Forest fire services need to watch large areas through a whole day shift, often with no mobile network below. An integrator buys a fixed-wing surveillance drone, fits each one with a fire service's radios and software, and hands it over with a ground station. Its technicians must therefore reach the electronics without dismantling the aircraft, and swap a damaged part at the strip.

The drone takes off and lands on wheels on mown grass. It carries a steerable day and thermal camera, whose windows must stay clean, and a satellite terminal that needs a clear view of the sky. Two people bring it in a trailer and put it together. It stands outside in sun and light rain.

This is a middle-priced product. Aircraft are lost in this work, so cost matters, but after dependable flight.

| Item | Target or limit |
|---|---|
| Yearly volume | 20 |
| Take-off mass | 40 kg at most |
| Mass without fuel, camera and terminal fitted | 31 kg |
| Payload, including camera unit and terminal | 5 kg |
| Endurance with camera and terminal | 8 h |
| Wing span, for the hangar bays | 4.2 m nominal |
| Trailer space, partly taken apart | 3.2 × 1.9 × 1.5 m (L × W × H) |
| Strip length, mown grass | 250 m |
| Touchdown at full mass | 1.2 m/s sink |
| Manoeuvres and gusts at full mass | 4 g |
| Camera view | all round without a stop; 10° above level to straight down; 60°/s |
| Electrical supply | 28 V, 300 W |
| Satellite terminal | 240 × 160 × 60 mm, 1.45 kg, four M4 threads at 90 × 132 mm |
| Air temperature | −10 to 40 °C |

The designer's answer:

## What eight hours asks for

At 40 kg the wing carries 392 N. With a lift-to-drag ratio of 10 at 25 m/s, drag is 39 N, or 1.0 kW. A propeller at 65% needs 1.5 kW, and the generator takes about 0.25 kW more. Batteries for 8 h would weigh over 60 kg, so the drone burns petrol. At 0.5 kg/kWh it uses 0.88 kg/h, so 8 h needs 7.0 kg. That is the 9.6 litre tank.

A 100 cc opposed twin two-stroke gives 6 kW for take-off and climb. It turns a 21 × 18 inch propeller directly.

## Keeping the camera clean and the sky open

| Choice | Taken | Rejected, and why |
|---|---|---|
| Propeller | Behind a short pod, between two booms | In the nose: exhaust oil reaches the camera windows and the blades cross the view ahead |
| Tail | Two panels at 45° that meet above | Level tail with two fins: a third surface and more joints |
| Wing joints | 850 mm each side of the middle | One joint in the middle: it cuts the main spar where bending is greatest |
| Structure | Tube spars, ribs and formed skins | Carbon laminate: lighter, but many hand hours for each shell. The missed mass now forces it on all skins but the dome |

The booms stand 1,300 mm apart. This gives each tail panel 826 mm of length at 240 mm chord, 0.40 m² in all. At 900 mm the same angle would leave only about 0.26 m². The satellite helix stands on the tail's apex and the broadband terminal lies under a plastic dome, so both look up past the metal.

## Carrying 4 g through tubes

The wing has 1.42 m² and is 52 mm deep inside at the root, which takes a 42.4 × 2 mm spar. At 4 g each half lifts 785 N, about 0.87 m outside the pod bolts. That is 685 N m. On 2,270 mm³, with the dowel hole taken off, the stress is 302 MPa, or 60% of yield for 7075-T6. This ignores the relief from the wing's own weight.

A 38.1 mm joiner reaches 300 mm into the spar. One M5 screw a side locks it, and two 8 mm pins at the root stop the panel from turning.

The skins are 1 mm thick and need support. In the wing and the fixed part of the tail, foam ribs leave at most about 43 mm between them, except beside the servos, where one bay reaches 94 mm, and ahead of and behind the short metal bolt ribs, where up to 126 mm of skin is free. The control surfaces have only two end ribs and a horn inside, so their stiffness is to be tested.

## Landing on grass

The main legs are one 7075 bow, 12.7 mm thick, bent at 120 mm radius. Bending of the bow, its middle included, gives about 22 N/mm at each wheel. At 1.2 m/s the load is 1.2 × √(40 × 22,000 / 2) = 800 N a wheel, with 36 mm of give. On a 381 mm lever and 1,043 mm³ between the bolt holes, that is 292 MPa, 58% of yield.

The propeller stands 94 mm clear of the ground. Landing 8° nose up with the bow fully sprung leaves 28 mm.

The nose spring starts at 71 N and reaches 355 N after 40 mm, so it stores 8.5 J. The nose's fifth of the mass brings 5.8 J.

## What each drive must move

- **Tail surfaces:** at 40 m/s, 980 Pa × 0.061 m² × 0.074 m × 0.3 = 1.3 N m. The servos are rated at 2 N m. Arm and horn are both 36 mm, so the ratio is 1:1. Flaps and ailerons use the same servo.
- **Nose steering:** 78 N × 0.6 friction × 39 mm trail = 1.8 N m at standstill, against 2 N m rated and 3.2 N m at the peak. The friction is a guess, so turning on grass is to be tested. Arm and tiller are both 26 mm.
- **Camera:** pan and tilt have a direct drive each, of one design, rated at 0.25 N m and 120°/s. That torque holds 1.5 kg that is 17 mm out of balance. A slip ring gives endless pan. A peg in a groove stops the tilt so that its cable can't wind up.
- **Alternator:** a toothed belt turns it at 1.5 times engine speed.

## Pieces and how they are made

Twenty aircraft a year don't repay injection moulds. Low-cost forming tools, cut sheet, stock tube and printing suit the number.

| Pieces | Material | Process | What it asks of the shape |
|---|---|---|---|
| Wing, tail and boom skins 1 mm; pod shells 2 mm | ASA | Thermoformed, routed | Open halves; 3° draft on pod and booms |
| Spars, joiners, boom tubes | 7075-T6 | Sawn, drilled | Constant section |
| Ribs, frames, floors | Birch plywood, 3 and 6 mm | Laser cut | Flat, with tabs and slots |
| Fill-in ribs | Rigid foam, 8 mm | Laser cut | Flat |
| Bolt ribs, boom blocks, wing rails | 6061-T6 | Cut, drilled, tapped | Flat plate |
| Gear bow; gear rails | 7075-T6 | Cut; bow bent | Wide bend radius |
| Nose fork and slider | Stainless 304 | Bent plate; ground bar; welded | Weld reached from below |
| Tips, tail sockets, apex, radome, camera shells, air hoods, whip plates | PA12 | Nylon powder printing | Openings that let powder out |
| Hubs, camera drive parts | 6061-T6 | Turned | Round |
| Tank | HDPE | Rotomoulded | Rounded corners, even wall |

Engine, propeller, servos, cameras, radios, bearings and tyres are bought. Each of the four mount bolts runs right through its rubber and is drawn up on a sleeve, so a torn rubber doesn't free the engine.

## Wires and fuel lines

Looms pass over the tank through trimmed slots. A nine-pin connector at each wing root mates as the panel slides home. Tail looms run inside the boom tubes. Fuel enters through a self-sealing coupling in the left side, and an 8 mm hole drains the tank bay.

## Building it and opening it again

Frames, floors and gear rails are joined first, fitted out, and bonded into the hull. Landing gear, camera and engine follow, then the tank, the two wing rails over it and the deck. The centre wing bolts on top, the booms bolt under it, and the tail slides onto the booms.

Six screws release the dome over the electronics. Each surface servo comes out on its own hatch, and each whip antenna on its own plate. With the centre wing, the engine's cooling scoops, the deck and the rails off, the tank lifts out.

## Check against the brief

| Target | Verdict |
|---|---|
| 20 a year | Met by the processes as drawn; still to be worked out for carbon skins, as is the cost |
| Take-off 40 kg | Met only by limiting fuel to 5.4 kg |
| Mass without fuel 31 kg | **Missed:** estimated at 34.6 kg |
| Payload 5 kg | To be tested; the 1.8 kg beyond camera and terminal displaces fuel |
| 8 h | **Missed:** 5.4 / 0.88 = 6 h; about 4 h with full payload |
| Span 4.2 m | Met: 4.20 m over the lamps |
| Trailer | Met: 2.8 × 1.7 × 1.27 m with outer wings off; these are 1.56 m long and need a rack above the pod. Assembly by two people is to be tried: each outer wing slides on and takes one screw |
| 250 m strip | To be tested: 20² / (2 × 2.0) = 100 m to lift off, 17.5² / (2 × 0.9) = 170 m to stop without brakes |
| 1.2 m/s | To be tested: bow at 58% of yield, other gear parts unproven |
| 4 g | To be tested: main spar at 60% of yield; skins may ripple near 3 g |
| Camera view | Movement met: endless pan, 20° up to 90° down. View **missed** in part: the landing gear, tailpipes and propeller hide some of it, and so does the pod above level, ahead and behind. 60°/s under load to be tested |
| 28 V, 300 W | Rating met; output at cruise speed to be tested. Steady load is about 137 W without the servos |
| Clean camera windows | To be tested: the exhaust is behind them, but the nose wheel runs ahead and can throw wet grass. The ball must face aft on the strip, as drawn |
| Terminal | Met: its own shelf, with four M4 holes at 90 × 132 mm, under plastic |
| −10 to 40 °C | To be tested: hot sun may ripple the skins |

The mass is the price of formed skins and metal tubes, and it costs two hours in the air. 3.6 kg must come off, which also makes room for 8 h of fuel: all skins but the dome must become carbon laminate on a thin foam core, sized to stay smooth at 4 g, and the tubes must get lighter as these skins take load from them. The saving and the hand hours are to be worked out. Other trade-offs:

- The wheels have no brakes, so this need is **missed**. Both main wheels must get them, to keep a running drone from rolling into people; their torque, drive and place beside the hubs are to be worked out, and their mass must be saved elsewhere. At full power they may slip on grass, so for run-up the drone is also tied back. A strap runs from each main leg, well outside the propeller, to a peg behind it. The propeller can pull at most (2 × 1.225 × 0.223 × 6,000²)^⅓ = 270 N, and each strap and peg must hold all of it. They come with the ground station, and the engine is stopped before they are untied.
- Left open, the dome's two air slots would let rain fall on the regulator and the wiring while the drone stands outside. Each has a printed hood that stands 12 mm off the dome and opens downward, 4 mm below the slot. Cooling with the hoods is to be tested, and so is how dry the pod stays in light rain.
- The fixed nose leg hides about 6° of the camera's view ahead, and the main legs hide parts of the view behind. Under the belly, the whip antennas would hide more. They hang under the front of the centre wing instead, one each side of the pod, where the longer one ends 24° above the camera's level and the camera must see only to 10°; their range there is to be tested. No cheap change clears the rest. Will you accept that the drone turns to see what stays hidden?
- The tail is one bonded unit and is changed whole.
- The balance point is estimated at 38% of the mean chord. That is far aft, so stability must be proved in flight. Before the first flight the margin must be worked out, and equipment moved forward if it is too small.

The model that follows doesn't have the carbon skins, the lighter tubes or the brakes yet. They, the balance and your answer on the camera's view must be settled before we release it for building.

design.py (build123d, millimetres) builds the pieces and their assembly, and ends with product, the parts list, where each made piece names the folder of its shop programs. Its other words: bodies: what moves as one, the first standing still; joins: how the copies of a body hold; joints: a tree, each at 0 in the pose drawn; stops: copies that meet at the end of a range; loops: pins that close a linkage; couples: gears, screws, belts and cables; rolls: how it runs on the floor; springs: their two ends; cables: drawn only; order: each copy with the way it comes from, and how far; show: about six seconds of the product at work; along: threaded on before the wire is fixed; bends: pressed aside as the other moves; carries: the load of its use; yearly: how many are made in a year; spec: the ratings, loads, sizes and flows of such a product; drives: what moves each axis; tools: tool points with their payload. Part 1 of 6:

FILE: design.py
"""Twin-boom surveillance aeroplane with a pusher engine, an inverted V-tail and a camera ball.

Aircraft axes: x forward from the main axle, y to the left, z up. STAND tips the whole nose up onto its wheels.
Pieces used on both sides are symmetric about their own XZ plane; a right-hand piece is the left one mirrored in it.
"""
import math
from bisect import bisect
from collections import defaultdict
from functools import cache
from itertools import accumulate

from build123d import *


# ---------------------------------------------------------------- stock and fits
SKIN = 1
POD_WALL = 2
RIB, PLY = 3, 6
FOAM, FOAM_BAY = 8, 43  # ribs of rigid PET foam, and the widest skin left between two ribs
NOSE_STRIP = (0.6, 5, 8.5)  # spruce behind each leading edge seam: its corners and its ridge, from the skin's nose
PIN_SEAT, PIN_HOLE = {4: 3.98}, {3: 3.1, 4: 4.1}  # for dowels that are pressed, and that are bonded or slide
PENNY = {5: (5.3, 15, 1), 6: (6.4, 20, 1.5)}  # wide washers on plywood and rubber: bore, diameter, thickness
PRINT_WALL = 1.6
GLUE, BOND, PARTING = 0.1, 0.18, 0.08  # bond lines: at flat and round seats, along curved skins, and on each side of a parting
SLIP = 0.04  # on the diameter, where a bearing is set in retaining compound or slides on its pin
SEAM = 0.2  # between shells that butt
SHEET, PLATE, SLAB = 3.04, 4.76, 9.53  # aluminium stock
CLEAR = {2.2: 2.5, 2.5: 2.9, 2.9: 3.3, 3: 3.4, 4: 4.5, 5: 5.5, 6: 6.6, 8: 8.2}  # clearance holes
PILOT = {2.2: 1.7, 2.9: 2.3}  # for tapping screws
CUTTER_R, SLOT_R = 3.5, 2.5  # corners of routed windows and slots
DRAFT = math.tan(math.radians(3))  # of the pod and the booms at their partings
CABLE_HOLE = 12

# ---------------------------------------------------------------- stance
PITCH = 2  # nose up on the ground
WHEEL_R, TYRE_WIDTH, TRACK, WHEELBASE = 50, 32, 872, 962
STAND = Pos(0, 0, WHEEL_R) * Rot(0, -PITCH, 0) * Pos(0, 0, -WHEEL_R)

# ---------------------------------------------------------------- wing
HALF_SPAN, JOINT_Y, SPLIT_Y, TIP_Y = 2100, 850, 1400, 2020  # tip, panel joint, flap to aileron, tip cap
ROOT_CHORD, TIP_CHORD = 400, 212
HINGE_X, WING_Z = 62, 462  # hinge line; the centre panel's flat underside
# Sections, as the inside of the skin, in per cent of the chord; each flank runs on straight to the trailing edge.
WING_TOP = ((0, 3.5), (0.3, 4.5), (1.25, 5.7), (2.5, 6.8), (5, 8.3), (10, 10.3), (20, 12.4), (30, 13), (40, 12.7), (50, 11.7), (60, 10.2), (70, 8.1))
WING_BOTTOM = ((0, 3.5), (0.3, 2.7), (1.25, 2), (2.5, 1.5), (5, 0.9), (10, 0.35), (18, 0.05), (26, 0))
WING_HINGE = 72  # per cent of the chord
WING_WEDGE = math.atan2(WING_TOP[-1][1], 100 - WING_TOP[-1][0]) / 2  # half the trailing edge's angle
WING_FOIL = (WING_TOP, WING_BOTTOM, WING_HINGE, (100 - WING_HINGE) * math.tan(WING_WEDGE))
FLAT = SKIN + WING_FOIL[3] * ROOT_CHORD / 100  # hinge line above the underside
WING = Pos(HINGE_X, 0, WING_Z + FLAT)  # wing sizes below start from the hinge line
MAIN_SPAR, JOINER = (42.4, 2), (38.1, 1.5)
REAR_SPAR, OUTER_SPAR, TAIL_SPAR = (15.875, 0.9), (19.05, 2.1), (19.05, 0.9)
MAIN_AT, REAR_AT, OUTER_AT = (153, 10), (-14, -2), (106, 5.5)  # x, z of the spars
WEB_X, WEB_SPLIT = 20, -4.5  # rear web, and the height at which it is halved into the ribs
JOINER_Y0, JOINER_Y1, LOCK_Y, PLUG_LENGTH, PLUG_NOSE = 550, 1145, 562, 24, 8
ROOT_PINS, ROOT_PIN_D = ((38, 2), (232, 6)), 8
SUB_D_AT, SUB_D_PITCH, SUB_D_MATED = (72, 10), 25, 6.7  # nine-pin D-sub, IEC 60807-3 shell E: screws, and between the flanges when mated
SUB_D_FLANGE, SUB_D_BODY, SUB_D_SHELL = (30.8, 12.5, 1), (19, 10.4, 8), (16.9, 8.3, 6)  # the last is the inside of the plug's shell
SUB_D_WINDOW, HOLDER = (33, 14.5, 2), (42, 22, 4.5)  # in the rib, and the holder behind it
LOOM_X, TAIL_LOOM_X, LOOM_Y = 72, 250, 25  # where the looms enter the wing
WING_BOLTS = ((10, 8), (205, 23))  # x, and height of the head's seat
BOLT_RIB_WINDOWS = ((36, 3.5, 22), (70, 7.5, 28), (107, 10, 32), (187, 10, 12, 32, 5))
DOUBLER_X = (84, 186)  # passes the outer spar's load to the end of the joiner
FOOT, FOOT_DROP = 16, 1  # of a bolt rib, through the lower skin
RAIL_Y, BOOM_BOLT_Y = 60, 20
CENTRE_RIBS, MIDDLE_FOAM_Y = (250, 440), 12
WHIP_AT, WHIP_LENGTHS = (190, 181), (124, 148)  # under the centre panel, midway between two foam ribs
WHIP_PLATE, WHIP_OPENING = (28, 3), 17  # side and thickness; the hole in the frame behind it
FLAP_LINK, AILERON_LINK, TAIL_LINK = 1125, 1730, -400  # pushrod planes
HINGE_D, LUG_R, SURFACE_GAP = 3, 4.5, 1
WING_SHROUDS, TAIL_SHROUDS = (8, 9), (6, 11)  # where the upper and lower skins end, ahead of the hinge line
TIP_LIGHT = (42, 3)
TIP_ROWS = ((0, 100), (24, 95), (45, 86), (60, 75), (69, 64), (74, 54))  # along the cap, per cent of its root
TIP_ROOM, PUSH_HOLE = 62, 2  # hollow length of the cap; a pin through its end pushes the hinge rod out at the root

# ---------------------------------------------------------------- pod
POD_Z = 370  # parting of hull and covers
FIREWALL_X, BULKHEAD_X, NOSE_X = -60, 354, 1170
# x, half width, depth of the keel and its fullness, height of the crown and its fullness
POD = ((-60, 116, 94, 3.6, 130, 2.4), (20, 124, 102, 3.6, 136, 2.4), (160, 130, 113, 3.5, 144, 2.4), (354, 130, 120, 3.2, 148, 2.4), (460, 130, 121, 3.2, 151, 2.4),
       (600, 130, 122, 3.2, 160, 2.4), (760, 128, 122, 3.2, 161, 2.4), (880, 120, 121, 3, 148, 2.4), (1000, 104, 112, 2.8, 116, 2.3), (1100, 80, 87, 2.6, 76, 2.2),
       (1170, 52, 55, 2.3, 44, 2.1), (1200, 31, 32, 2, 26, 2), (1214, 10, 10, 2, 9, 2))
HULL = tuple((x, half, -keel, n) for x, half, keel, n, _, _ in POD)
DOME = tuple((x, half, crown, n) for x, half, _, _, crown, n in POD)
DECK = tuple((x, half, WING_Z - POD_Z - 1.5, 5) for x, half, *_ in POD)  # flat under the wing
KEEL_X, GEAR_FRAME_X, BATTERY_END = 630, 1016, 1124
TANK_FLOOR_Z, FLOOR_Z, BATTERY_FLOOR_Z, TANK_FLOOR_X = 288, 294, 306, 86  # undersides; the tank floor's rear edge
SILL, SILL_X0, LUG_DROP = 15, 130, 6  # a longeron inside each rim of the hull
SILL_Z = POD_Z - LUG_DROP - GLUE - PLY
TILLER_WINDOW = (0, 315, 60, 24, 5)  # in the gear frame
TAB, TANK_TAB_Y, BATTERY_TAB_Y, FRONT_TAB_Y = 20, 30, 45, (72, 45)  # floor tabs; at the front floor's rear and front ends
RAIL_Z0, RAIL_Z1, RAIL_END, RAIL_SCREW_Z = 435, 456, 13, (432, 448)  # the wing rails unscrew, and the tank lifts out
TANK_X0, TANK_X1, TANK_WIDTH, TANK_HEIGHT, TANK_R, TANK_WALL = -38, 340, 216, 132, 22, 3  # 9.6 litres
PAD, STRAP_WIDTH, STRAP, STRAP_R, STRAP_X = 6, 25, 1.2, 4, (110, 250)
TANK_Z = TANK_FLOOR_Z + PLY + PAD + TANK_HEIGHT / 2
TANK_PORTS, PORT_D = ((-60, -36), (-20, 36), (60, 36)), 12  # pickup, vent, filler
FILLER_X, FILLER_Z, FILLER_D = 384, 340, 12  # self-sealing coupling in the hull's left side
LOOM_HOLE = (0, 444, 80, 16, 6)  # through both bulkheads, over the tank
HOSE_HOLE, HOSE_OUT_X, VENT_OUT = (-26, 274), -16, (382, -6)  # fuel line through the bulkhead and out of the hull; tank vent
BAY_DRAIN = (300, 0, 8)  # at the lowest point of the tank bay, for rain and spilt fuel
GROMMET, GROMMET_LIP = (16, 12, 21), 2  # hole, bore and flange, where the fuel line leaves the hull
LUG_X, DECK_LUG_X, LUG_SCREW_Z = (410, 700, 950), (30, 160, 310), 9  # screws of the dome and of the deck
VENT = (606, 107, 66, 11, 5)
VENT_HOOD = ((128, 82), (116, 112))  # the outer wall's foot and top: from the middle, and above the parting
FAIRING_X, ANTENNA_AT, ANTENNA_LEAN = 262, (315, 0, 518), 10
GPS_X, GPS_RISE = 604, 3
PITOT_X0, PITOT_X1, PITOT_D = 1195, 1355, 6
PANEL_X0, PANEL_X1, PANEL_WIDTH, PANEL_Z, PANEL_POSTS = 685, 955, 36, 248, (740, 850)
SOCKET_X, SWITCH_X = 708, 938
BATTERY, BATTERY_R, BATTERY_STOP = (80, 132, 104), 22, (84, 50, 44)  # 7S4P of 21700 cells in rows of 5, 6, 6, 6 and 5; a stop's width, height and tenon
BATTERY_X = GEAR_FRAME_X + 2 * PLY + BATTERY[0] / 2 + 0.3
# Boxes: length, width, height; where they stand; the sockets on the rear and on the front end, from right to left
BOXES = {"Fuel pump": ((44, 32, 34), (404, -60), (), ("supply",)),
         "Engine controller": ((44, 70, 24), (404, 50), (), ("pump", "engine", "ignition", "supply")),
         "Regulator": ((100, 46, 22), (612, 86), ("alternator",), ("bus", "ground")),
         "Autopilot": ((90, 56, 26), (790, -42), ("supply", "gps"), ("pitot", "radio", "modem", "video")),
         "Video processor": ((90, 56, 22), (790, 42), ("gimbal", "radio", "terminal", "supply"), ("autopilot",))}
TRAY_BOXES = {"Data radio": ((100, 56, 24), (790, -34), ("supply", "stub", "rod", "video"), ("autopilot", "short whip", "long whip")),
              "Satellite modem": ((100, 56, 38), (790, 34), ("supply", "helix"), ("autopilot",))}
FIREWALL_BOXES = {"Ignition": ((44, 50, 16), (0, 0), ("supply", "right plug"), ("left plug",))}  # lies across the crankshaft's axis
EAR, EAR_THICK, BOX_SOCKET = 10, 2.5, (10, 7, 1.5)
TRAY_X, TRAY_POSTS, TRAY_RISE, TRAY_SHEET = 790, (72, 80), 40, 1.52
TERMINAL, TERMINAL_X, TERMINAL_BOLTS, SHELF_POSTS, SHELF_RISE = (240, 160, 60), 875, (45, 66), (45, 92), 90  # under the dome
BOARD, BOARD_X, BOARD_HOLES, BOARD_RISE = (156, 116, 2), 624, (61, 53), 10
# Sockets on the power board
PORTS = {"left wing": (-71, 36), "left tail": (-71, 18), "throttle": (-71, 0), "right tail": (-71, -18), "right wing": (-71, -36), "steering": (-48, -50), "autopilot": (-14, -51),
         "switch": (10, -51), "radio": (24, -51), "modem": (37, -51), "terminal": (50, -51), "engine": (-40, 50), "gimbal": (-18, 50), "video": (-4, 50), "regulator": (42, 51), "battery": (70, 42)}

# ---------------------------------------------------------------- servos and pushrods
SERVO_L, SERVO_W, SERVO_AXIS, SERVO_UP, SERVO_DOWN = 40, 20, 10, 10, 27  # standard servo case
SERVO_FRAME = (62, 32, 4)  # let into the floor for the steering servo
SERVO_HOLES, SERVO_EAR = [(x, y) for x in (-34, 14) for y in (-5, 5)], 2.5  # standard servo ears, 48 x 10
SPLINE_D, SPLINE_TOP, ARM_TOP, BALL_WIDTH = 5.9, 15.4, 17, 6  # 25-tooth spline
ARM, TILLER, LINK, PUSHROD = 36, 26, 69, 45  # arms and horns of the surfaces and of the steering, between their axes, threaded rod
WASHER, WASHER_M4, WAVE_WASHER = 0.5, 0.8, 0.5  # ISO 7089 M3 under each ball, ISO 7089 M4, DIN 137
LINK_OFF = WASHER + BALL_WIDTH / 2
LINK_PLANE = ARM_TOP + LINK_OFF
HATCH_X0, HATCH_X1, HATCH_Y0, HATCH_Y1, HATCH, HATCH_RIM = -46, 26, -35, 27, 2, 7  # about the servo's output
HANGER = HATCH_Y1 - LINK_PLANE  # from a pushrod to its hinge rib
BLISTER_R, BLISTER_END, BLISTER_WIDTH, BLISTER_WALL = 45, -14, 16, 1.2  # the fairing over each servo arm, open at the back

# ---------------------------------------------------------------- landing gear
BOW, BOW_R, BOW_SLOPE, BOW_KNEE = 12.7, 120, 32, 150
BOW_ROOT, BOW_TIP, BOW_X = 52, 34, 30
AXLE_BLOCK, AXLE_SEAT, AXLE_SCREWS = 19.05, (44, 14), (10, 32)  # under each leg's tip, as 7075 takes no tight bend: width, the seat's length and depth, its screws
AXLE_TAB = (12.7, 13)  # thickness at the axle, and length below it
GEAR_RAIL, GEAR_RAIL_Y, GEAR_BOLT_X, GEAR_DROP = 12.7, 55, 14, 25  # two rails carry bow and tank to firewall and bulkhead
GEAR_RAIL_DEPTHS = (6, 12.5, 17, 19.5, 12)  # under the floor: at the firewall, behind and ahead of the bow, at the first strap, at the bulkhead
GEAR_RAIL_RISE, HEEL, TENON_Z, TENON = 10, (12, 24), 302, 14  # behind the floor; the heel's length at top and foot, and its tenon in the firewall
BOW_TOP = TANK_FLOOR_Z - GEAR_DROP
HUB_D, HUB_WIDTH, SPACER = 62, 27, 5.5
RIM, BEAD_D, RIM_PILOT, HUB_PCD, HUB_HOLE = 2.66, 52, 27, 41, 7  # two flanges hold the tyre's bead
WHEEL_BEARING, FRONT_BEARING, BACK_BEARING = (8, 22, 7), (30, 42, 7), (17, 26, 5)  # 608, 6806, 6803
FORK_HALF = HUB_WIDTH / 2 + SPACER
LEG_Y = TRACK / 2 - FORK_HALF  # outside of the axle block
STRUT_X, STRUT_TUBE, STRUT_D, SLIDER_BAR, SLIDER_D = 1000, (19.05, 1.6), 18.9, 14.287, 13.97  # stock, and as ground
NOSE_AXLE = (WHEELBASE * math.cos(math.radians(PITCH)), 0, WHEEL_R - WHEELBASE * math.sin(math.radians(PITCH)))
FORK, FORK_R, FORK_CROWN, FORK_Z, FORK_END = 4.76, 5, 28, 72, 10
STRUT_Z0, STRUT_Z1, SLIDER_TOP, SLIDER_PIN_Z, STROKE = 123, 386, 238, 145, 40
BUSH, BUSH_SPAN, BUMP = (14, 16, 15), 114, (24, 10, 13.5)  # two lined bushes, ISO 3547, and their length over all; the rubber that ends the stroke, stretched onto the slider
SPRING_D, SPRING_WIRE, SPRING_COILS, SPRING_FITTED, SPRING_FREE = 15, 2.5, 28, 138, 148  # 7.1 N/mm
NOSE_BLOCK, NOSE_BLOCK_Z, NOSE_BOLT_Y = (32, 46, 15), (272, 340), 16
TILLER_TOP, TILLER_HUB, TILLER_FLAT = FLOOR_Z + PLY + ARM_TOP, 14.5, 16.2
THRUST_SLEEVE, STRUT_BORE, END_PLAY = (22.225, 1.6), 19, 0.2

# ---------------------------------------------------------------- engine; its sizes start from the crankshaft at the mounting face
CRANK_Z, BUFFER, BUFFER_AT, ENGINE_BOLTS = 371, 20, (90, 46), 40  # 4 x M6 on an 80 mm square
MOUNT_D, MOUNT_NECK, REBOUND, MOUNT_SLEEVE = 22, 14, 8, (9.525, 1.5)  # the plate lies between two rubbers, drawn as their bolt squeezes them
ENGINE = Pos(FIREWALL_X - BUFFER - PLATE, 0, CRANK_Z)
CYLINDER_X, NOSE_END, BELT_X, HUB_X = -50, -158, -171, -195
PROP_D, PROP_HUB, PROP_TILT, PROP_PCD, PROP_PILOT = 533, 20, 8, 29, 10  # 21 inch; 6 x M5 on 29 mm
SPINNER = ((0, 32), (10, 32), (24, 29), (38, 22), (49, 13), (55, 7))  # from its base, radius
SPINNER_ROOM, SPINNER_SEAT = ((0, 27), (18, 27), (30, 20)), 35
PROP_WASHER, SPINNER_LIP = (58, 5), 4  # the washer centres the spinner
ALTERNATOR_ANGLE, ALTERNATOR_OFF, CRANK_PULLEY, SMALL_PULLEY, BELT_WIDTH = 57, 59.5, 45, 30, 9  # HTD 3M: 48 and 32 teeth, a belt of 240; drawn smooth
BELT_TAKE_UP, PULLEY_HUB, SHAFT_FLAT = 3, (14, 7.5), 2.5  # slots in the bracket; set screw on a flat
SET_SCREW_X = -(BELT_WIDTH + PULLEY_HUB[1]) / 2 - 1.5
ALTERNATOR_AT = (ALTERNATOR_OFF * math.cos(math.radians(ALTERNATOR_ANGLE)), ALTERNATOR_OFF * math.sin(math.radians(ALTERNATOR_ANGLE)))
BRACKET_EARS = [(36 * math.cos(a), 36 * math.sin(a)) for a in (math.radians(ALTERNATOR_ANGLE + turn) for turn in (-55, 55))]
INTAKE_X, THROTTLE_Z, THROTTLE_EARS, INTAKE_END = -40, -80, -75, -110
SILENCER_X, SILENCER_Y, SILENCER_Z, EXHAUST_FACE, EXHAUST_BOLTS, TAILPIPE_X, TAILPIPE_END = -24, 64, -72, -38, 14, -92, -205
SCOOP_Y, SCOOP_WIDTH, SCOOP_Z, SCOOP_FRONT_X, SCOOP_SHEET, SCOOP_BOLTS = 62, 58, 36, -26, 1.21, (-92, 13)
SCOOP_BACK, SCOOP_FRONT = (18, (2, -35), 23, (2, -55), 12, (68, 90), 20), (30, (44, 90), 12)  # straights, and bends as inner radius and angle
SCOOP_STAY, STAY_D = (-33, 42), 10  # a bolt through both sides and a boss on the cylinder

# ---------------------------------------------------------------- camera ball; its sizes start from its centre
BALL_AT, BALL_R, BALL_WALL, BALL_SIDE, BALL_SPLIT, BALL_FACE = (497, 0, 177), 80, 2, 60, 44, 64
DRAWN_PAN, DRAWN_TILT = 180, 40
TILT_UP, TILT_DOWN, TILT_SPARE = 20, 90, 3  # the controller's range, and how much further the stop groove runs each way
STOP_R, STOP_PEG, STOP_GROOVE = 45, (6, 3), (8, 3)  # a peg on the yoke runs in a groove of the ball, so that the cable can't wind up: across, and high or deep
NECK_R, NECK_TOP, NECK_PLATE, HOOD_Z, ARM_IN, ARM_OUT = 68, 96, 7, 62, 61, 66
LENS_Z, WINDOW_D, GLASS = 23, 37, 2
CAMERA_X, CAMERA_SHEET, CAMERA_BOLTS, CAMERA_WIDTH = -38, 1.52, (26, 44), 34
FACE_BOLTS, CHEEK_PCD, ISOLATOR, ISOLATOR_AT = 43, 68, 15, 48
# One drive serves pan and tilt
DRIVE_D, DRIVE_LENGTH, CAP_END, SHAFT_OUT, SHAFT_END, SHAFT_BORE = 60, 26.5, 29, 6, 32, 12.6
FRONT_SEAT, STACK_Z, STACK, BACK_SEAT, DRIVER_Z = 1.5, 13, 8, 22.5, 33
STATOR_D, ROTOR_BORE, MOUNT_PCD, CAP_PCD, SHAFT_PCD, LEAD_OFF = 50, 26, 52, 55.2, 22, 20
TILT_FACE = ARM_IN - SHAFT_OUT

# ---------------------------------------------------------------- booms
BOOM_Y, BOOM_Z = 650, 430
BOOM_END, BOOM_JOINT, BOOM_CAP = -1364, -1116, 880
# x, half width, depth, height
BOOM = ((-1364, 19, 21, 21), (-1300, 22, 26, 24), (-1116, 23, 27, 25), (-600, 26, 34, 28), (-150, 30, 42, 30), (200, 30, 46, 30), (420, 30, 44, 30),
        (700, 28, 28, 31), (820, 26, 18, 29), (880, 23, 14, 23), (906, 18, 11, 16), (916, 11, 7, 9))
BOOM_LOW = tuple((x, half, -depth, 3.5) for x, half, depth, _ in BOOM)
BOOM_HIGH = tuple((x, half, height, 4) for x, half, _, height in BOOM)
BOOM_TUBE, BOOM_TUBE_X0, BOOM_TUBE_X1, TAIL_BOLT_X = (34.925, 0.9), -1215, 280, -1150
BOOM_BLOCK, BOOM_BLOCK_WIDTH, FORMER_X = 12.7, 52, (-1108, -700, -310, 580)
BOOM_STRIP, BOOM_STRIP_X = (4, 9), (-1104, 868)  # plywood behind each seam: width and height; its ends
STUB_AT, STUB_LEAN = (-1240, BOOM_Y, BOOM_Z - 26), 10

# ---------------------------------------------------------------- tail
TAIL_SLOPE, TAIL_SWEEP = 45, 4.7
TAIL_CHORD, TAIL_START, TAIL_END = 240, 42, 868  # along the hinge line from the boom's top
TAIL_FOOT = (-1287, BOOM_Y, 455)  # where the hinge line meets the boom
TAIL_FLANK = ((0, 0), (0.3, 1), (1.25, 1.9), (2.5, 2.6), (5, 3.55), (10, 4.7), (20, 5.75), (30, 6), (40, 5.8), (50, 5.15), (60, 4.25), (66, 3.65))
TAIL_HINGE = 69
TAIL_WEDGE = math.atan2(TAIL_FLANK[-1][1], 100 - TAIL_FLANK[-1][0])
TAIL_FOIL = (TAIL_FLANK, tuple((s, -z) for s, z in TAIL_FLANK), TAIL_HINGE, 0)
TAIL = Pos(TAIL_FOOT) * Rot(-TAIL_SLOPE, 0, 0) * Rot(0, 0, -TAIL_SWEEP)  # the left panel runs up along -y; +z is its outer face
RADOME_ROWS = ((0, 32), (40, 35), (95, 36), (140, 33), (170, 24), (184, 13), (188, 0))  # height, radius
RADOME_AT, RADOME_LEAN = (-1290, 0, 1130), 6.5
TAIL_RIBS, TAIL_SPAR_ENDS, TAIL_LOOM = (-215, -630), (-895, -10), 58
TAIL_BLEND = (20.5, 23.5, 35, 24)  # the panel's outer face rounds off into the boom's side: the corner from the boom's axis, its angle and radius


# ================================================================ shapes that several pieces share
LOW = (Align.CENTER, Align.CENTER, Align.MIN)
HIGH = (Align.CENTER, Align.CENTER, Align.MAX)
PX, NX, PY, NY, PZ, NZ = (1, 0, 0), (-1, 0, 0), (0, 1, 0), (0, -1, 0), (0, 0, 1), (0, 0, -1)
SIDES = (1, -1)


def at(point, up=PZ, along=None):
    """A place at point with its z axis along up."""
    along = along or (PZ if abs(Vector(up).normalized().X) > 0.9 else PX)
    up, along = Vector(up).normalized(), Vector(along)
    return Location(Plane(Vector(point), x_dir=along - up * along.dot(up), z_dir=up))


def sided(place, side):
    """A left-hand place, or its twin on the right."""
    plane = Plane(place)
    return Location(Plane(*(Vector(v.X, side * v.Y, v.Z) for v in (plane.origin, plane.x_dir, plane.z_dir))))


def handed(part, side):
    if side > 0:
        return part
    with BuildPart() as right:
        add(part)
        mirror(about=Plane.XZ, mode=Mode.REPLACE)
    return right.part


def block(x0, x1, y0, y1, z0, z1):
    return Solid.make_box(abs(x1 - x0), abs(y1 - y0), abs(z1 - z0), Plane((min(x0, x1), min(y0, y1), min(z0, z1))))


def rod(d, start, way, length):
    return Solid.make_cylinder(d / 2, length, Plane(Vector(start), z_dir=way))


def corners(x, y, x0=0, y0=0):
    return [(x0 + i * x, y0 + j * y) for i in SIDES for j in SIDES]


def circle_of(count, d, start=0):
    return [(d / 2 * math.cos(a), d / 2 * math.sin(a)) for a in (math.radians(start + k * 360 / count) for k in range(count))]


def lines(points):
    return [Edge.make_line(a, b) for a, b in zip(points, points[1:])]


def flat_face(points):
    return Face(Wire(lines([*points, points[0]])))


def curve(points):
    return Edge.make_spline([Vector(p) for p in points], parameters=list(range(len(points))))


def steps(a, b, pitch):
    count = max(3, round(abs(b - a) / pitch))
    return [a + (b - a) * k / count for k in range(count + 1)]


def row_at(rows, x):
    """The row at x, on curves that pass through the given rows without overshoot and run on straight past their ends."""
    k = min(max(bisect([r[0] for r in rows], x) - 1, 0), len(rows) - 2)
    h, out = rows[k + 1][0] - rows[k][0], []
    t = (x - rows[k][0]) / h
    for i in range(1, len(rows[0])):
        rates = [(b[i] - a[i]) / (b[0] - a[0]) for a, b in zip(rows, rows[1:])]
        slopes = [rates[0], *(2 * p * q / (p + q) if p * q > 0 else 0 for p, q in zip(rates, rates[1:])), rates[-1]]
        a, b, p, q = rows[k][i], rows[k + 1][i], slopes[k], slopes[k + 1]
        out.append((1 + 2 * t) * (1 - t) ** 2 * a + t * (1 - t) ** 2 * h * p + t * t * (3 - 2 * t) * b + t * t * (t - 1) * h * q if 0 <= t <= 1 else a + t * (b - a))
    return out


@cache
def hoop(rows, x, inset=0):
    """Half a section of the pod or a boom as (y, z) points from left to right, inset square to the surface."""
    half, high, power = row_at(rows, x)
    fine = [(math.cos(t) / r * (half - DRAFT * abs(z)), z) for t in steps(0, math.pi, math.pi / 720)
            for r in [(abs(math.cos(t)) ** power + abs(math.sin(t)) ** power) ** (1 / power)] for z in [high * math.sin(t) / r]]
    run, points, normals = [0, *accumulate(math.dist(a, b) for a, b in zip(fine, fine[1:]))], [], []
    for s in steps(0, run[-1], run[-1] / 24):
        k = min(bisect(run, s) - 1, len(fine) - 2)
        (y0, z0), (y1, z1), t = fine[k], fine[k + 1], (s - run[k]) / (run[k + 1] - run[k])
        points.append((y0 + (y1 - y0) * t, z0 + (z1 - z0) * t))
        normals.append(Vector(z1 - z0, y0 - y1).normalized() * math.copysign(1, high))
    if not inset:
        return points
    moved = []
    for (y, z), normal, ahead, behind in zip(points, [Vector(PX), *normals[1:-1], Vector(NX)], hoop(rows, x + 1), hoop(rows, x - 1)):
        depth = inset * math.hypot(1, (Vector(ahead) - Vector(behind)).dot(normal) / 2)
        moved.append((y - depth * normal.X, z - depth * normal.Y))
    return moved


def stations(x0, x1, pitch):
    """Closer toward the ends."""
    return [x0 + (x1 - x0) * (t - math.sin(math.tau * t) / math.tau / 2) for t in steps(0, 1, pitch / (x1 - x0))]


def whole_body(upper, lower, places, inset=0):
    return Solid.make_loft([Wire([curve([(x, y, z) for y, z in hoop(rows, x, inset)]) for rows in (upper, lower)]) for x in places])


def half_tool(rows, x0, x1, wall, pitch=30):
    """The inside of a half shell, running on into a drafted skirt and ends."""
    way, past, skirt, wires = math.copysign(1, rows[0][2]), 30, 16, []
    for x in stations(x0 - past, x1 + past, pitch):
        lean, rim = DRAFT * way * (max(x0 - x, 0) ** 2 - max(x - x1, 0) ** 2) / past ** 2, hoop(rows, x, wall)
        foot = rim[0][0] + skirt * DRAFT
        *points, right, left = [(x + lean * z, y, z) for y, z in (*rim, (-foot, -way * skirt), (foot, -way * skirt))]
        wires.append(Wire([curve(points), *lines([points[-1], right, left, points[0]])]))
    return Solid.make_loft(wires)


def half_shell(rows, x0, x1, wall, windows=(), pitch=30):
    wires = []
    for x in stations(x0, x1, pitch):
        outer, inner = ([(x, y, math.copysign(max(abs(z), PARTING), rows[0][2])) for y, z in hoop(rows, x, inset)] for inset in (0, wall))
        wires.append(Wire([curve(outer), *lines([outer[-1], inner[-1]]), curve(inner[::-1]), *lines([inner[0], outer[0]])]))
    with BuildPart() as shell:
        add(Solid.make_loft(wires))
        if windows:
            extrude(window_sketch(windows), amount=200, both=True, mode=Mode.SUBTRACT)
    return shell.part


def window_sketch(windows):
    """Routed openings: (x, y, diameter) or (x, y, length, width, corner radius)."""
    with BuildSketch() as sketch:
        for x, y, *size in windows:
            with Locations((x, y)):
                Circle(size[0] / 2) if len(size) == 1 else RectangleRounded(*size)
    return sketch.sketch


@cache
def flank_normals(table):
    way = math.copysign(1, table[1][1] - table[0][1])
    edge = Edge.make_spline([Vector(p) for p in table], tangents=[Vector(0, way), (Vector(100, 0) - Vector(table[-1])).normalized()], scale=False)
    return [(p, Vector(-t.Y, t.X) * way) for k in range(25) for u in [k / 24 * (0.15 + 0.85 * k / 24)] for p, t in [(edge.position_at(u), edge.tangent_at(u))]]


def flank(foil, upper, chord, out=0, past=0):
    """One flank as (x, z) points from the hinge line, nose first, out beyond the skin's inside; the last point is the trailing edge, or past it."""
    samples = flank_normals(foil[0 if upper else 1])
    points = [((foil[2] - p.X) * chord / 100 - out * n.X, (p.Y - foil[3]) * chord / 100 + out * n.Y) for p, n in [*samples, (Vector(100, 0), samples[-1][1])]]
    last, edge = Vector(points[-2]), Vector(points[-1])
    edge += (edge - last).normalized() * past
    return [*points[:-1], (edge.X, edge.Y)]


def height_at(points, x):
    (x0, z0), (x1, z1) = next((a, b) for a, b in zip(points, points[1:]) if b[0] <= x <= a[0])
    return z0 + (z1 - z0) * (x - x0) / (x1 - x0)


def foil_wire(foil, chord, out, lay):
    """A whole section; lay turns (x, z) into a point. Inside the skin, the flanks end where they meet."""
    top, bottom = ([lay(*p) for p in flank(foil, upper, chord, out, min(out, 0) * 12)] for upper in (True, False))
    return Wire([curve(top[:-1]), curve(bottom[:-1]), *lines([top[-2], top[-1], bottom[-1], bottom[-2]])])


def foil_body(foil, sections, out, ruled=True):
    return Solid.make_loft([foil_wire(foil, chord, out, lambda x, z: Vector(x, y, z)) for y, chord in sections], ruled)


def wing_chord(y):
    return ROOT_CHORD + (TIP_CHORD - ROOT_CHORD) * (y - JOINT_Y) / (TIP_Y - JOINT_Y)


def nose_radius(foil, chord):
    """Of a control surface, inside its skin."""
    return chord / 100 * (foil[3] or (100 - foil[2]) * math.sin(TAIL_WEDGE))


def wedge_flank(foil, upper, chord, out=0, past=0):
    """One flank of a control surface about its own middle plane: a round nose and a straight run to the trailing edge."""
    radius, length = nose_radius(foil, chord), math.hypot(100 - foil[2], foil[3]) * chord / 100
    angle, way = math.asin(radius / length), 1 if upper else -1
    nose = [((radius + out) * math.cos(t), way * (radius + out) * math.sin(t)) for t in steps(0, math.pi / 2 + angle, 0.17)]
    return [*nose, (-length - out * math.sin(angle) - past * math.cos(angle), way * (out * math.cos(angle) - past * math.sin(angle)))]


class Panel:
    """A pair of skins from y0 to y1 along the hinge line. Each is built about the plane through its leading and trailing edges."""

    def __init__(self, foil, chord, y0, y1, moving=False, shrouds=None):
        self.foil, self.chord, self.y0, self.y1, self.shrouds = foil, chord, y0, y1, shrouds
        self.flank = wedge_flank if moving else flank
        (nose, *_, edge), far = (self.flank(foil, True, chord(y)) for y in (y0, y1))
        edge, nose, far = Vector(edge[0], y0, edge[1]), Vector(nose[0], y0, nose[1]), Vector(far[-1][0], y1, far[-1][1])
        plane = Plane(edge, x_dir=nose - edge, z_dir=(nose - edge).cross(far - edge))
        self.frame = Location(Plane(Vector().project_to_plane(plane), x_dir=plane.x_dir, z_dir=plane.z_dir))

    def local(self, x, y, z):
        point = Plane(self.frame).to_local_coords(Vector(x, y, z))
        return round(point.X, 1), round(point.Y, 1)

    def under(self, x, y):
        """Where the lower skin lies under (x, y) of the wing."""
        return self.local(x, y, height_at(self.flank(self.foil, False, self.chord(y)), x))

    def over(self, x, y):
        return self.local(x, y, height_at(self.flank(self.foil, True, self.chord(y)), x))

    def body(self, upper, out, past):
        wires, drop = [], (-1 if upper else 1) * (8 + past)
        for y in (self.y0 - past + 3, self.y1 + past - 3):
            points = [Plane(self.frame).to_local_coords(Vector(x, y, z)) for x, z in self.flank(self.foil, upper, self.chord(y), out, past)]
            rise = Plane(self.frame).to_local_coords(Vector(0, 0, drop)) - Plane(self.frame).to_local_coords(Vector())
            lean = Plane(self.frame).to_local_coords(Vector(past / 12, 0, 0)) - Plane(self.frame).to_local_coords(Vector())
            wires.append(Wire([curve(points[:-1]), *lines([points[-2], points[-1], points[-1] + rise - lean, points[0] + rise + lean, points[0]])]))
        return Solid.extrude(Face(wires[0]), wires[1].center() - wires[0].center()) if self.chord(self.y0) == self.chord(self.y1) else Solid.make_loft(wires, True)

    def tool(self, upper):
        return self.body(upper, 0, 12)

    def rear_edge(self, upper):
        return [(self.shrouds[0 if upper else 1] if self.shrouds else self.local(self.flank(self.foil, upper, self.chord(y))[-1][0], y, 0)[0], y) for y in (self.y0, self.y1)]

    def skin(self, upper, windows=()):
        way = 1 if upper else -1
        plan = [*self.rear_edge(upper), (500, self.y1), (500, self.y0)]
        with BuildPart() as skin:
            add(self.body(upper, SKIN, 6))
            add(self.tool(upper), mode=Mode.SUBTRACT)
            add(Solid.extrude(flat_face([(x, y, way * PARTING) for x, y in plan]), (0, 0, way * 100)), mode=Mode.INTERSECT)
            if windows:
                extrude(window_sketch(windows), amount=100, both=True, mode=Mode.SUBTRACT)
        return skin.part


def tube(size, start, way, length):
    with BuildPart() as part:
        with BuildSketch(Plane(Vector(start), z_dir=way)):
            Circle(size[0] / 2)
            Circle(size[0] / 2 - size[1], mode=Mode.SUBTRACT)
        extrude(amount=length)
    return part.part


TAP_DRILL = {2.5: 2.05, 3: 2.5, 4: 3.3, 5: 4.2, 6: 5, 8: 6.8}


def drilled(point, way, d, depth):
    return {"at": list(point), "along": list(way), "d": d, "depth": depth}


def tapped(point, way, size, length, depth=None):
    return {**drilled(point, way, TAP_DRILL[size], depth or length + size), "tap": size, "tap_depth": length}


def reamed(point, way, d, depth):
    return {**drilled(point, way, round(d - 0.2, 1), depth), "ream": d}


def drill_cuts(holes):
    """What drill, tap and reamer take away; a drill's depth is that of its point."""
    cuts = []
    for hole in holes:
        start, way, r = Vector(hole["at"]), Vector(hole["along"]), hole.get("ream", hole["d"]) / 2
        point = r / math.tan(math.radians(59))
        mouth = [(hole["tap"] / 2, 0), (hole["tap"] / 2, hole["tap_depth"]), (r, hole["tap_depth"])] if "tap" in hole else [(r, 0)]
        outline = [(0, 0), *mouth, (r, hole["depth"] - point), (0, hole["depth"]), (0, 0)]
        cuts.append(at(start, way) * Solid.revolve(Face(Wire(lines([(x, 0, z) for x, z in outline]))), 360, Axis.Z))
    return cuts


def plate(sketch, plane, thickness, holes=()):
    """A flat piece, centred on its plane, with the holes that are drilled after cutting."""
    with BuildPart() as part:
        with BuildSketch(plane.offset(-thickness / 2)):
            add(sketch)
        extrude(amount=thickness)
        if holes:
            add(drill_cuts(holes), mode=Mode.SUBTRACT)
    return part.part


def turned(outline, holes=()):
    """A piece turned about z from its (radius, z) outline."""
    with BuildPart() as part:
        with BuildSketch(Plane.XZ):
            Polygon(*outline, align=None)
        revolve(axis=Axis.Z)
        if holes:
            add(drill_cuts(holes), mode=Mode.SUBTRACT)
    return part.part


def area(x0, x1, y0, y1):
    x0, x1 = sorted((x0, x1))
    return flat_face([(x0, y0), (x1, y0), (x1, y1), (x0, y1)])


def tangent_band(a, ra, b, rb):
    """The face between the outer tangents of two circles."""
    a, b = Vector(a), Vector(b)
    turn = math.degrees(math.acos((ra - rb) / (b - a).length))
    left, right = ((b - a).normalized().rotate(Axis.Z, way * turn) for way in SIDES)
    return flat_face([a + right * ra, b + right * rb, b + left * rb, a + left * ra])


# ================================================================ wing and tail skins
CENTRE = Panel(WING_FOIL, lambda y: ROOT_CHORD, SEAM - JOINT_Y, JOINT_Y - SEAM)
OUTER = Panel(WING_FOIL, wing_chord, JOINT_Y + SEAM, TIP_Y - SEAM, shrouds=WING_SHROUDS)
FIN = Panel(TAIL_FOIL, lambda y: TAIL_CHORD, -TAIL_END, -TAIL_START, shrouds=TAIL_SHROUDS)
FLAP = Panel(WING_FOIL, wing_chord, OUTER.y0 + PLY + SURFACE_GAP, SPLIT_Y - RIB / 2 - SURFACE_GAP, moving=True)
AILERON = Panel(WING_FOIL, wing_chord, SPLIT_Y + RIB / 2 + SURFACE_GAP, OUTER.y1 - PLY - SURFACE_GAP, moving=True)
RUDDERVATOR = Panel(TAIL_FOIL, FIN.chord, FIN.y0 + RIB + SURFACE_GAP, FIN.y1 - RIB - SURFACE_GAP, moving=True)
# moving panel, its fixed panel, pushrod plane, droop of its middle plane, range (trailing edge up is positive), speed
SURFACES = {"flap": (FLAP, OUTER, FLAP_LINK, WING_WEDGE, (-35, 0), 250), "aileron": (AILERON, OUTER, AILERON_LINK, WING_WEDGE, (-20, 20), 250),
            "ruddervator": (RUDDERVATOR, FIN, TAIL_LINK, 0, (-25, 25), 250)}
BOLT_RIB_Y = [side * y for side in SIDES for y in (RAIL_Y, BOOM_Y - BOOM_BOLT_Y, BOOM_Y + BOOM_BOLT_Y)]


def centre_windows(upper):
    if upper:  # for the key to reach the bolts and lock screws
        return [(*CENTRE.over(x, y), 11) for x, y in [*((x, y) for x, _ in WING_BOLTS for y in BOLT_RIB_Y), *((MAIN_AT[0], side * LOCK_Y) for side in SIDES)]]
    looms = [(side * y, x) for side in SIDES for x, y in ((LOOM_X, LOOM_Y), (TAIL_LOOM_X, LOOM_Y), (TAIL_LOOM_X, BOOM_Y))]
    whips = [(*CENTRE.under(WHIP_AT[0], side * WHIP_AT[1]), WHIP_PLATE[0] + 1, WHIP_PLATE[0] + 1, CUTTER_R) for side in SIDES]
    return [*whips, *((*CENTRE.under(x, y), FOOT + 4, SLAB + 4, CUTTER_R) for x, _ in WING_BOLTS for y in BOLT_RIB_Y), *((*CENTRE.under(x, y), CABLE_HOLE + 4) for y, x in looms)]


def hatch_windows(panel):
    x, y = LINK + (HATCH_X0 + HATCH_X1) / 2, (HATCH_Y0 + HATCH_Y1) / 2 - LINK_PLANE
    links = [link for _, fixed, link, *_ in SURFACES.values() if fixed is panel]
    notches = [(panel.shrouds[1], link - LINK_OFF - SHEET / 2, 18, 6, SLOT_R) for link in links]  # for the horns
    return [*notches, *((*panel.under(x, link + y), HATCH_X1 - HATCH_X0 + 1, HATCH_Y1 - HATCH_Y0 + 1, CUTTER_R) for link in links)]


def surface_windows(kind, upper):
    link = SURFACES[kind][2]
    hanger = (11, link + HANGER + RIB / 2, 22, 6, SLOT_R)
    return [hanger] if upper else [hanger, (-10, link - LINK_OFF - SHEET / 2, 34, 6, SLOT_R)]


def make_centre_skin(upper):
    return CENTRE.skin(upper, centre_windows(upper))


@cache
def make_wing_skin(upper, side):
    return OUTER.skin(upper, () if upper else hatch_windows(OUTER)) if side > 0 else handed(make_wing_skin(upper, 1), side)


@cache
def make_tail_skin(upper, side):
    return FIN.skin(upper, () if upper else hatch_windows(FIN)) if side > 0 else handed(make_tail_skin(upper, 1), side)


@cache
def make_surface_skin(kind, upper, side):
    return SURFACES[kind][0].skin(upper, surface_windows(kind, upper)) if side > 0 else handed(make_surface_skin(kind, upper, 1), side)


# ================================================================ ribs, webs and spars, all
def foil_face(foil, chord):
    return Face(foil_wire(foil, chord, -BOND, lambda x, z: Vector(x, z)))


def rib_window(foil, chord, x0, x1, rim):
    """A lightening hole that follows the skins."""
    top, bottom = (flank(foil, upper, chord) for upper in (True, False))
    with BuildSketch() as window:
        add(flat_face([(x0, height_at(bottom, x0) + rim), (x1, height_at(bottom, x1) + rim), (x1, height_at(top, x1) - rim), (x0, height_at(top, x0) - rim)]))
        fillet(window.vertices(), 3)
    return window.sketch


def seat(point, size):
    return (*point, size[0] + 2 * GLUE)


def root_holes():
    return [(*SUB_D_AT, *SUB_D_WINDOW), *((*point, ROOT_PIN_D + GLUE) for point in ROOT_PINS)]


SUB_D_SEAT = SUB_D_MATED / 2 + SUB_D_FLANGE[2]  # from the joint to the back of a flange
SUB_D_SCREWS = [(way * SUB_D_PITCH / 2, 0) for way in SIDES]


def make_plug_holder():
    """On the back of a rib; its boss stands in the window and brings the D-sub up to its mate. z points to the joint."""
    boss = SEAM + PLY - SUB_D_SEAT
    with BuildPart() as holder:
        with BuildSketch():
            RectangleRounded(SUB_D_WINDOW[0] - 0.3, SUB_D_WINDOW[1] - 0.3, SUB_D_WINDOW[2])
        extrude(amount=-boss)
        with BuildSketch(Plane.XY.offset(-boss)):
            RectangleRounded(*HOLDER[:2], 3)
        extrude(amount=-HOLDER[2])
        with BuildSketch():
            Rectangle(SUB_D_BODY[0] + 0.2, SUB_D_BODY[1] + 0.4)
            with Locations(*SUB_D_SCREWS):
                Circle(PILOT[2.9] / 2)
        extrude(amount=-boss - HOLDER[2], mode=Mode.SUBTRACT)
    return holder.part


def nose_of(foil, chord):
    return Vector(flank(foil, True, chord)[0])


def nose_strip_outline(panel):
    """About the skin's nose, where the panel is narrowest."""
    chord = panel.chord(panel.y1)
    nose = nose_of(panel.foil, chord)
    top, bottom = ([(-depth, round(height_at(flank(panel.foil, upper, chord, -GLUE), nose.X - depth) - nose.Y, 1)) for depth in NOSE_STRIP[:2]] for upper in (True, False))
    return [*top, (-NOSE_STRIP[2], 0), *bottom[::-1]]


def nose_strip_ends(panel):
    inset = GLUE if panel is FIN else PLY + 1
    return [Vector(nose.X, y, nose.Y) for y in (panel.y0 + inset, panel.y1 - inset) for nose in [nose_of(panel.foil, panel.chord(y))]]


def nose_strip_length(panel):
    start, end = nose_strip_ends(panel)
    return round((end - start).length, 1)


def make_nose_strip(panel):
    """Both skins lap onto it."""
    with BuildPart() as strip:
        with BuildSketch(Plane.XZ):
            Polygon(*nose_strip_outline(panel), align=None)
        extrude(amount=nose_strip_length(panel) / 2, both=True)
    return strip.part


def nose_notch(panel, chord):
    """In a rib, for the strip's ridge."""
    _, upper, ridge, lower, _ = (Vector(point) for point in nose_strip_outline(panel))
    root = nose_of(panel.foil, chord) + ridge - Vector(GLUE, 0)
    return flat_face([root, root + (lower - ridge) * 5, root + (upper - ridge) * 5])


def foam_stations(ribs):
    """Evenly spaced in each bay between ribs, which are given by middle and thickness."""
    ribs, middles = sorted(ribs), []
    for (a, thick_a), (b, thick_b) in zip(ribs, ribs[1:]):
        start, span = a + thick_a / 2 - FOAM / 2, b - a - (thick_a + thick_b) / 2 + FOAM
        bays = math.ceil(round(span / (FOAM_BAY + FOAM), 3))
        middles += [round(start + span * k / bays) for k in range(1, bays)]
    return middles


CENTRE_ROW = sorted([*((y, SLAB, "Bolt rib") for y in BOLT_RIB_Y if y > 0), *((y, RIB, "Centre rib") for y in CENTRE_RIBS), (CENTRE.y1 - PLY / 2, PLY, "Centre end rib")])
CENTRE_FOAM = [MIDDLE_FOAM_Y, *foam_stations(row[:2] for row in CENTRE_ROW)]
# thickness, rear end, holes, lightening windows
CENTRE_KINDS = {"end": (PLY, -102, root_holes(), [(182, 216)]), "plain": (RIB, -102, [(TAIL_LOOM_X, 4, 18)], [(6, 122), (182, 232)]),
                "foam": (FOAM, -94, [(TAIL_LOOM_X, 4, 18), (*SUB_D_AT, CABLE_HOLE)], [])}


def centre_rib_sketch(kind):
    _, rear, holes, windows = CENTRE_KINDS[kind]
    with BuildSketch() as rib:
        add(foil_face(WING_FOIL, ROOT_CHORD))
        add(area(rear, 300, -50, 50), mode=Mode.INTERSECT)
        add(window_sketch([seat(MAIN_AT, MAIN_SPAR), seat(REAR_AT, REAR_SPAR), *holes]), mode=Mode.SUBTRACT)
        for x0, x1 in windows:
            add(rib_window(WING_FOIL, ROOT_CHORD, x0, x1, 7), mode=Mode.SUBTRACT)
        if kind != "end":
            add(nose_notch(CENTRE, ROOT_CHORD), mode=Mode.SUBTRACT)
    return rib.sketch


def make_centre_rib(kind):
    return plate(centre_rib_sketch(kind), Plane.XZ, CENTRE_KINDS[kind][0])


BOLT_RIB_REAR, BOLT_RIB_TOP = REAR_AT[0] - 15, round(height_at(flank(WING_FOIL, True, ROOT_CHORD, -BOND), MAIN_AT[0]), 1)


def bolt_rib_sketch():
    with BuildSketch() as rib:
        add(foil_face(WING_FOIL, ROOT_CHORD))
        add(area(BOLT_RIB_REAR, WING_BOLTS[1][0] + 14, -50, 50), mode=Mode.INTERSECT)
        for x, head in WING_BOLTS:
            add(area(x - FOOT / 2, x + FOOT / 2, -FLAT - FOOT_DROP, 0))
            add(area(x - 6, x + 6, head, 50), mode=Mode.SUBTRACT)
        add(window_sketch([seat(MAIN_AT, MAIN_SPAR), seat(REAR_AT, REAR_SPAR), *BOLT_RIB_WINDOWS]), mode=Mode.SUBTRACT)
    return rib.sketch


# Dowels through the rear spar space the bolt ribs; those in the top of the inner two set and clock the main spar.
BOLT_RIB_HOLES = [*(drilled((x, 0, head), NZ, CLEAR[5], head + FLAT + 4) for x, head in WING_BOLTS),
                  drilled((BOLT_RIB_REAR, 0, REAR_AT[1]), PX, PIN_HOLE[3], 12), drilled((MAIN_AT[0], 0, BOLT_RIB_TOP + 1), NZ, PIN_HOLE[3], 12)]


def make_bolt_rib():
    return plate(bolt_rib_sketch(), Plane.XZ, SLAB, BOLT_RIB_HOLES)


# middle, thickness, kind
WING_RIBS = ((OUTER.y0 + PLY / 2, PLY, "root"), (985, RIB, "plain"), (FLAP_LINK + HANGER + RIB / 2, RIB, "hinge"), (SPLIT_Y, RIB, "hinge"), (1560, RIB, "plain"),
             (AILERON_LINK + HANGER + RIB / 2, RIB, "hinge"), (OUTER.y1 - PLY / 2, PLY, "tip"))
TAIL_HINGE_RIBS = (FIN.y0 + RIB / 2, TAIL_LINK + HANGER + RIB / 2, FIN.y1 - RIB / 2)


def foam_row(panel, ribs):
    """Middle and kind; beside a servo only the nose is left."""
    servos = [link - LINK_PLANE for _, fixed, link, *_ in SURFACES.values() if fixed is panel]
    return [(y, "nose" if any(HATCH_Y0 - FOAM / 2 < y - servo < HATCH_Y1 for servo in servos) else "foam") for y in foam_stations(ribs)]


WING_FOAM = foam_row(OUTER, [row[:2] for row in WING_RIBS])
TAIL_FOAM = foam_row(FIN, [(y, RIB) for y in (*TAIL_RIBS, *TAIL_HINGE_RIBS)])


def rib_sketch(panel, chord, kind, holes):
    rear = (panel.foil[2] - 100) * chord / 100 + 10 if kind in ("root", "tip") else {"foam": WEB_X + RIB + GLUE, "nose": OUTER_AT[0]}.get(kind, WEB_X)
    with BuildSketch() as rib:
        add(foil_face(panel.foil, chord))
        add(area(rear, 300, -50, 50), mode=Mode.INTERSECT)
        if kind == "hinge":
            add(area(0, WEB_X + RIB, -LUG_R, LUG_R))
            Circle(LUG_R)
        if kind in ("plain", "hinge"):
            add(area(WEB_X - 1, WEB_X + RIB + GLUE, -50, WEB_SPLIT), mode=Mode.SUBTRACT)
        if kind not in ("root", "tip"):
            add(nose_notch(panel, chord), mode=Mode.SUBTRACT)
        add(window_sketch([*holes, *([(0, 0, HINGE_D + GLUE)] if kind in ("root", "hinge", "tip") else [])]), mode=Mode.SUBTRACT)
    return rib.sketch


def loom_height(y):
    return height_at(flank(WING_FOIL, True, wing_chord(y)), LOOM_X) - 9

def outer_rib_sketch(y, thickness, kind):
    holes = [seat(OUTER_AT, OUTER_SPAR), *(root_holes() if kind == "root" else [(LOOM_X, loom_height(y), 20, 9, 4)])]
    return rib_sketch(OUTER, wing_chord(y + thickness / 2), kind, holes + [seat(MAIN_AT, JOINER)] * (y < JOINER_Y1))


def wing_rib_sketch(k):
    return outer_rib_sketch(*WING_RIBS[k])


def make_wing_rib(k):
    return plate(wing_rib_sketch(k), Plane.XZ, WING_RIBS[k][1])


def foam_rib_sketch(k):
    y, kind = WING_FOAM[k]
    return outer_rib_sketch(y, FOAM, kind)


def make_foam_rib(k):
    return plate(foam_rib_sketch(k), Plane.XZ, FOAM)


DOUBLER_Y = WING_RIBS[2][0] + (RIB + PLY) / 2 + GLUE


def doubler_sketch():
    with BuildSketch() as doubler:
        add(foil_face(WING_FOIL, wing_chord(DOUBLER_Y + PLY / 2)))
        add(area(*DOUBLER_X, -50, 50), mode=Mode.INTERSECT)
        add(window_sketch([seat(OUTER_AT, OUTER_SPAR), seat(MAIN_AT, JOINER)]), mode=Mode.SUBTRACT)
    return doubler.sketch


DOUBLER_HOLES = [drilled((DOUBLER_X[1], 0, MAIN_AT[1]), NX, PIN_HOLE[3], 18)]  # a dowel sets and clocks the joiner


def make_joiner_doubler():
    return plate(doubler_sketch(), Plane.XZ, PLY, DOUBLER_HOLES)


def tail_rib_sketch(kind):
    loom = [(TAIL_LOOM, 2, 22, 11, 5)] if kind in ("foam", "nose") else [(TAIL_LOOM, 3, 28, 13, 6), (135, 0, 12)]
    return rib_sketch(FIN, TAIL_CHORD, kind, [seat((OUTER_AT[0], 0), TAIL_SPAR), *loom])


def make_tail_rib(kind):
    return plate(tail_rib_sketch(kind), Plane.XZ, FOAM if kind in ("foam", "nose") else RIB)


def web_sketch(panel, y0, y1, ribs):
    """Seen from the front; it is slotted from above for the ribs."""
    top, bottom = ([(y, height_at(flank(panel.foil, upper, panel.chord(y), -GLUE), WEB_X)) for y in (y0, y1)] for upper in (True, False))
    with BuildSketch() as web:
        add(flat_face([*bottom, *top[::-1]]))
        for y in ribs:
            add(area(y - RIB / 2 - GLUE, y + RIB / 2 + GLUE, WEB_SPLIT - GLUE, 50), mode=Mode.SUBTRACT)
    return web.sketch


def wing_web_sketch():
    return web_sketch(OUTER, OUTER.y0 + PLY + GLUE, OUTER.y1 - PLY - GLUE, [y for y, *_ in WING_RIBS[1:-1]])


def tail_web_sketch():
    return web_sketch(FIN, FIN.y0, FIN.y1, [*TAIL_RIBS, *TAIL_HINGE_RIBS])


def make_wing_web():
    return plate(wing_web_sketch(), Plane.XZ, RIB)


def make_tail_web():
    return plate(tail_web_sketch(), Plane.XZ, RIB)


def wall_hole(size, z, d):
    """Through the upper wall of a tube that lies along z with x up."""
    return drilled((size[0] / 2, 0, z), NX, d, size[1] + 4)


def cross_hole(size, z, d):
    """From side to side through a tube that lies along z with x up."""
    return drilled((0, size[0] / 2, z), NY, d, size[0] + 3)


def facing_holes(size, z, d):
    """The same, drilled from both sides."""
    return [drilled((0, side * size[0] / 2, z), (0, -side, 0), d, size[1] + 4) for side in SIDES]


BLOCK_X = [HINGE_X + x for x, _ in WING_BOLTS]
TILLER_Z = TILLER_TOP - SLAB / 2
SLEEVE_LENGTH = round(TILLER_TOP - SLAB - NOSE_BLOCK_Z[0] - NOSE_BLOCK[2] - END_PLAY, 1)
# Lengths of tube and rod along z: section, length, holes.
TUBES = {
    "Main spar": (MAIN_SPAR, 2 * CENTRE.y1, [wall_hole(MAIN_SPAR, CENTRE.y1 + side * y, d) for side in SIDES for y, d in ((LOCK_Y, CLEAR[5]), (RAIL_Y, PIN_HOLE[3]))]),
    "Rear spar": (REAR_SPAR, 2 * CENTRE.y1, [cross_hole(REAR_SPAR, CENTRE.y1 + y, PIN_HOLE[3]) for y in BOLT_RIB_Y]),
    "Joiner": (JOINER, JOINER_Y1 - JOINER_Y0, [wall_hole(JOINER, LOCK_Y - JOINER_Y0, CLEAR[5]), *facing_holes(JOINER, DOUBLER_Y - JOINER_Y0, PIN_HOLE[3])]),
    "Outer spar": (OUTER_SPAR, OUTER.y1 - OUTER.y0, []),
    "Tail spar": (TAIL_SPAR, TAIL_SPAR_ENDS[1] - TAIL_SPAR_ENDS[0], []),
    "Boom tube": (BOOM_TUBE, BOOM_TUBE_X1 - BOOM_TUBE_X0, [cross_hole(BOOM_TUBE, TAIL_BOLT_X - BOOM_TUBE_X0, CLEAR[4]), *(hole for x in BLOCK_X for hole in facing_holes(BOOM_TUBE, x - BOOM_TUBE_X0, PIN_HOLE[3]))]),
    "Wing hinge rod": ((HINGE_D, 0), TIP_Y - JOINT_Y + TIP_ROOM - 0.3, []),
    "Tail hinge rod": ((HINGE_D, 0), FIN.y1 - FIN.y0 - 1, []),
    "Thrust sleeve": (THRUST_SLEEVE, SLEEVE_LENGTH, []),
    "Mount sleeve": (MOUNT_SLEEVE, BUFFER - PENNY[6][2] + PLATE + REBOUND, []),
}


def make_tube(name):
    (d, wall), length, holes = TUBES[name]
    with BuildPart() as part:
        Cylinder(d / 2, length, align=LOW)
        if wall:
            Cylinder(d / 2 - wall, length, align=LOW, mode=Mode.SUBTRACT)
        if holes:
            add(drill_cuts(holes), mode=Mode.SUBTRACT)
    return part.part


PLUG_R = JOINER[0] / 2 - JOINER[1] - 0.05
JOINER_PLUG = [(0, -PLUG_NOSE), (PLUG_R - 1, -PLUG_NOSE), (JOINER[0] / 2, -1), (JOINER[0] / 2, 0), (PLUG_R, 0), (PLUG_R, PLUG_LENGTH - 0.5), (PLUG_R - 0.5, PLUG_LENGTH), (0, PLUG_LENGTH)]
JOINER_PLUG_HOLES = [tapped((PLUG_R, 0, LOCK_Y - JOINER_Y0), NX, 5, 16)]


def make_joiner_plug():
    """Its nose leads the joiner into the spar; the lock screw clocks it while the glue cures."""
    return turned(JOINER_PLUG, JOINER_PLUG_HOLES)


# ================================================================ control surfaces and their drives
def wedge_wire(panel, y, lay):
    """The room inside a control surface, cut off where it is 2 mm high."""
    top = wedge_flank(panel.foil, True, panel.chord(y), -GLUE, -9)
    (x, z), (x_end, z_end) = top[-2:]
    return Wire([Edge.make_three_point_arc(lay(x, -z), lay(*top[0]), lay(x, z)), *lines([lay(x, z), lay(x_end, z_end), lay(x_end, -z_end), lay(x, -z)])])


END_RIB = 6


def end_rib_y(kind, outboard):
    panel = SURFACES[kind][0]
    return panel.y1 - END_RIB / 2 if outboard else panel.y0 + END_RIB / 2


def make_end_rib(kind, outboard):
    """Closes a control surface and is its bearing."""
    with BuildPart() as rib:
        with BuildSketch(Plane.XZ):
            add(Face(wedge_wire(SURFACES[kind][0], end_rib_y(kind, outboard) + END_RIB / 2, Vector)))
            Circle(HINGE_D / 2 + 0.15, mode=Mode.SUBTRACT)
        extrude(amount=END_RIB / 2, both=True)
    return rib.part


def horn_pin(kind):
    droop = SURFACES[kind][3]
    return -ARM * math.sin(droop), -ARM * math.cos(droop)


def horn_sketch(kind):
    panel, _, link, *_ = SURFACES[kind]
    with BuildSketch() as horn:
        add(Face(wedge_wire(panel, link, Vector)))
        add(area(-45, 20, -20, 20), mode=Mode.INTERSECT)
        add(tangent_band((-11, 3), 13, horn_pin(kind), 4.5) & area(-30, 10, -2 * ARM, 0))
        with Locations(horn_pin(kind)):
            Circle(4.5)
    return horn.sketch


def horn_holes(kind):
    x, z = horn_pin(kind)
    return [drilled((0, SHEET / 2, 0), NY, HINGE_D + 0.1, SHEET + 2), tapped((x, SHEET / 2, z), NY, 3, SHEET + 1.5)]


def make_horn(kind):
    return plate(horn_sketch(kind), Plane.XZ, SHEET, horn_holes(kind))


HATCH_MID = ((HATCH_X0 + HATCH_X1) / 2, (HATCH_Y0 + HATCH_Y1) / 2)
HATCH_SIZE = (HATCH_X1 - HATCH_X0, HATCH_Y1 - HATCH_Y0)
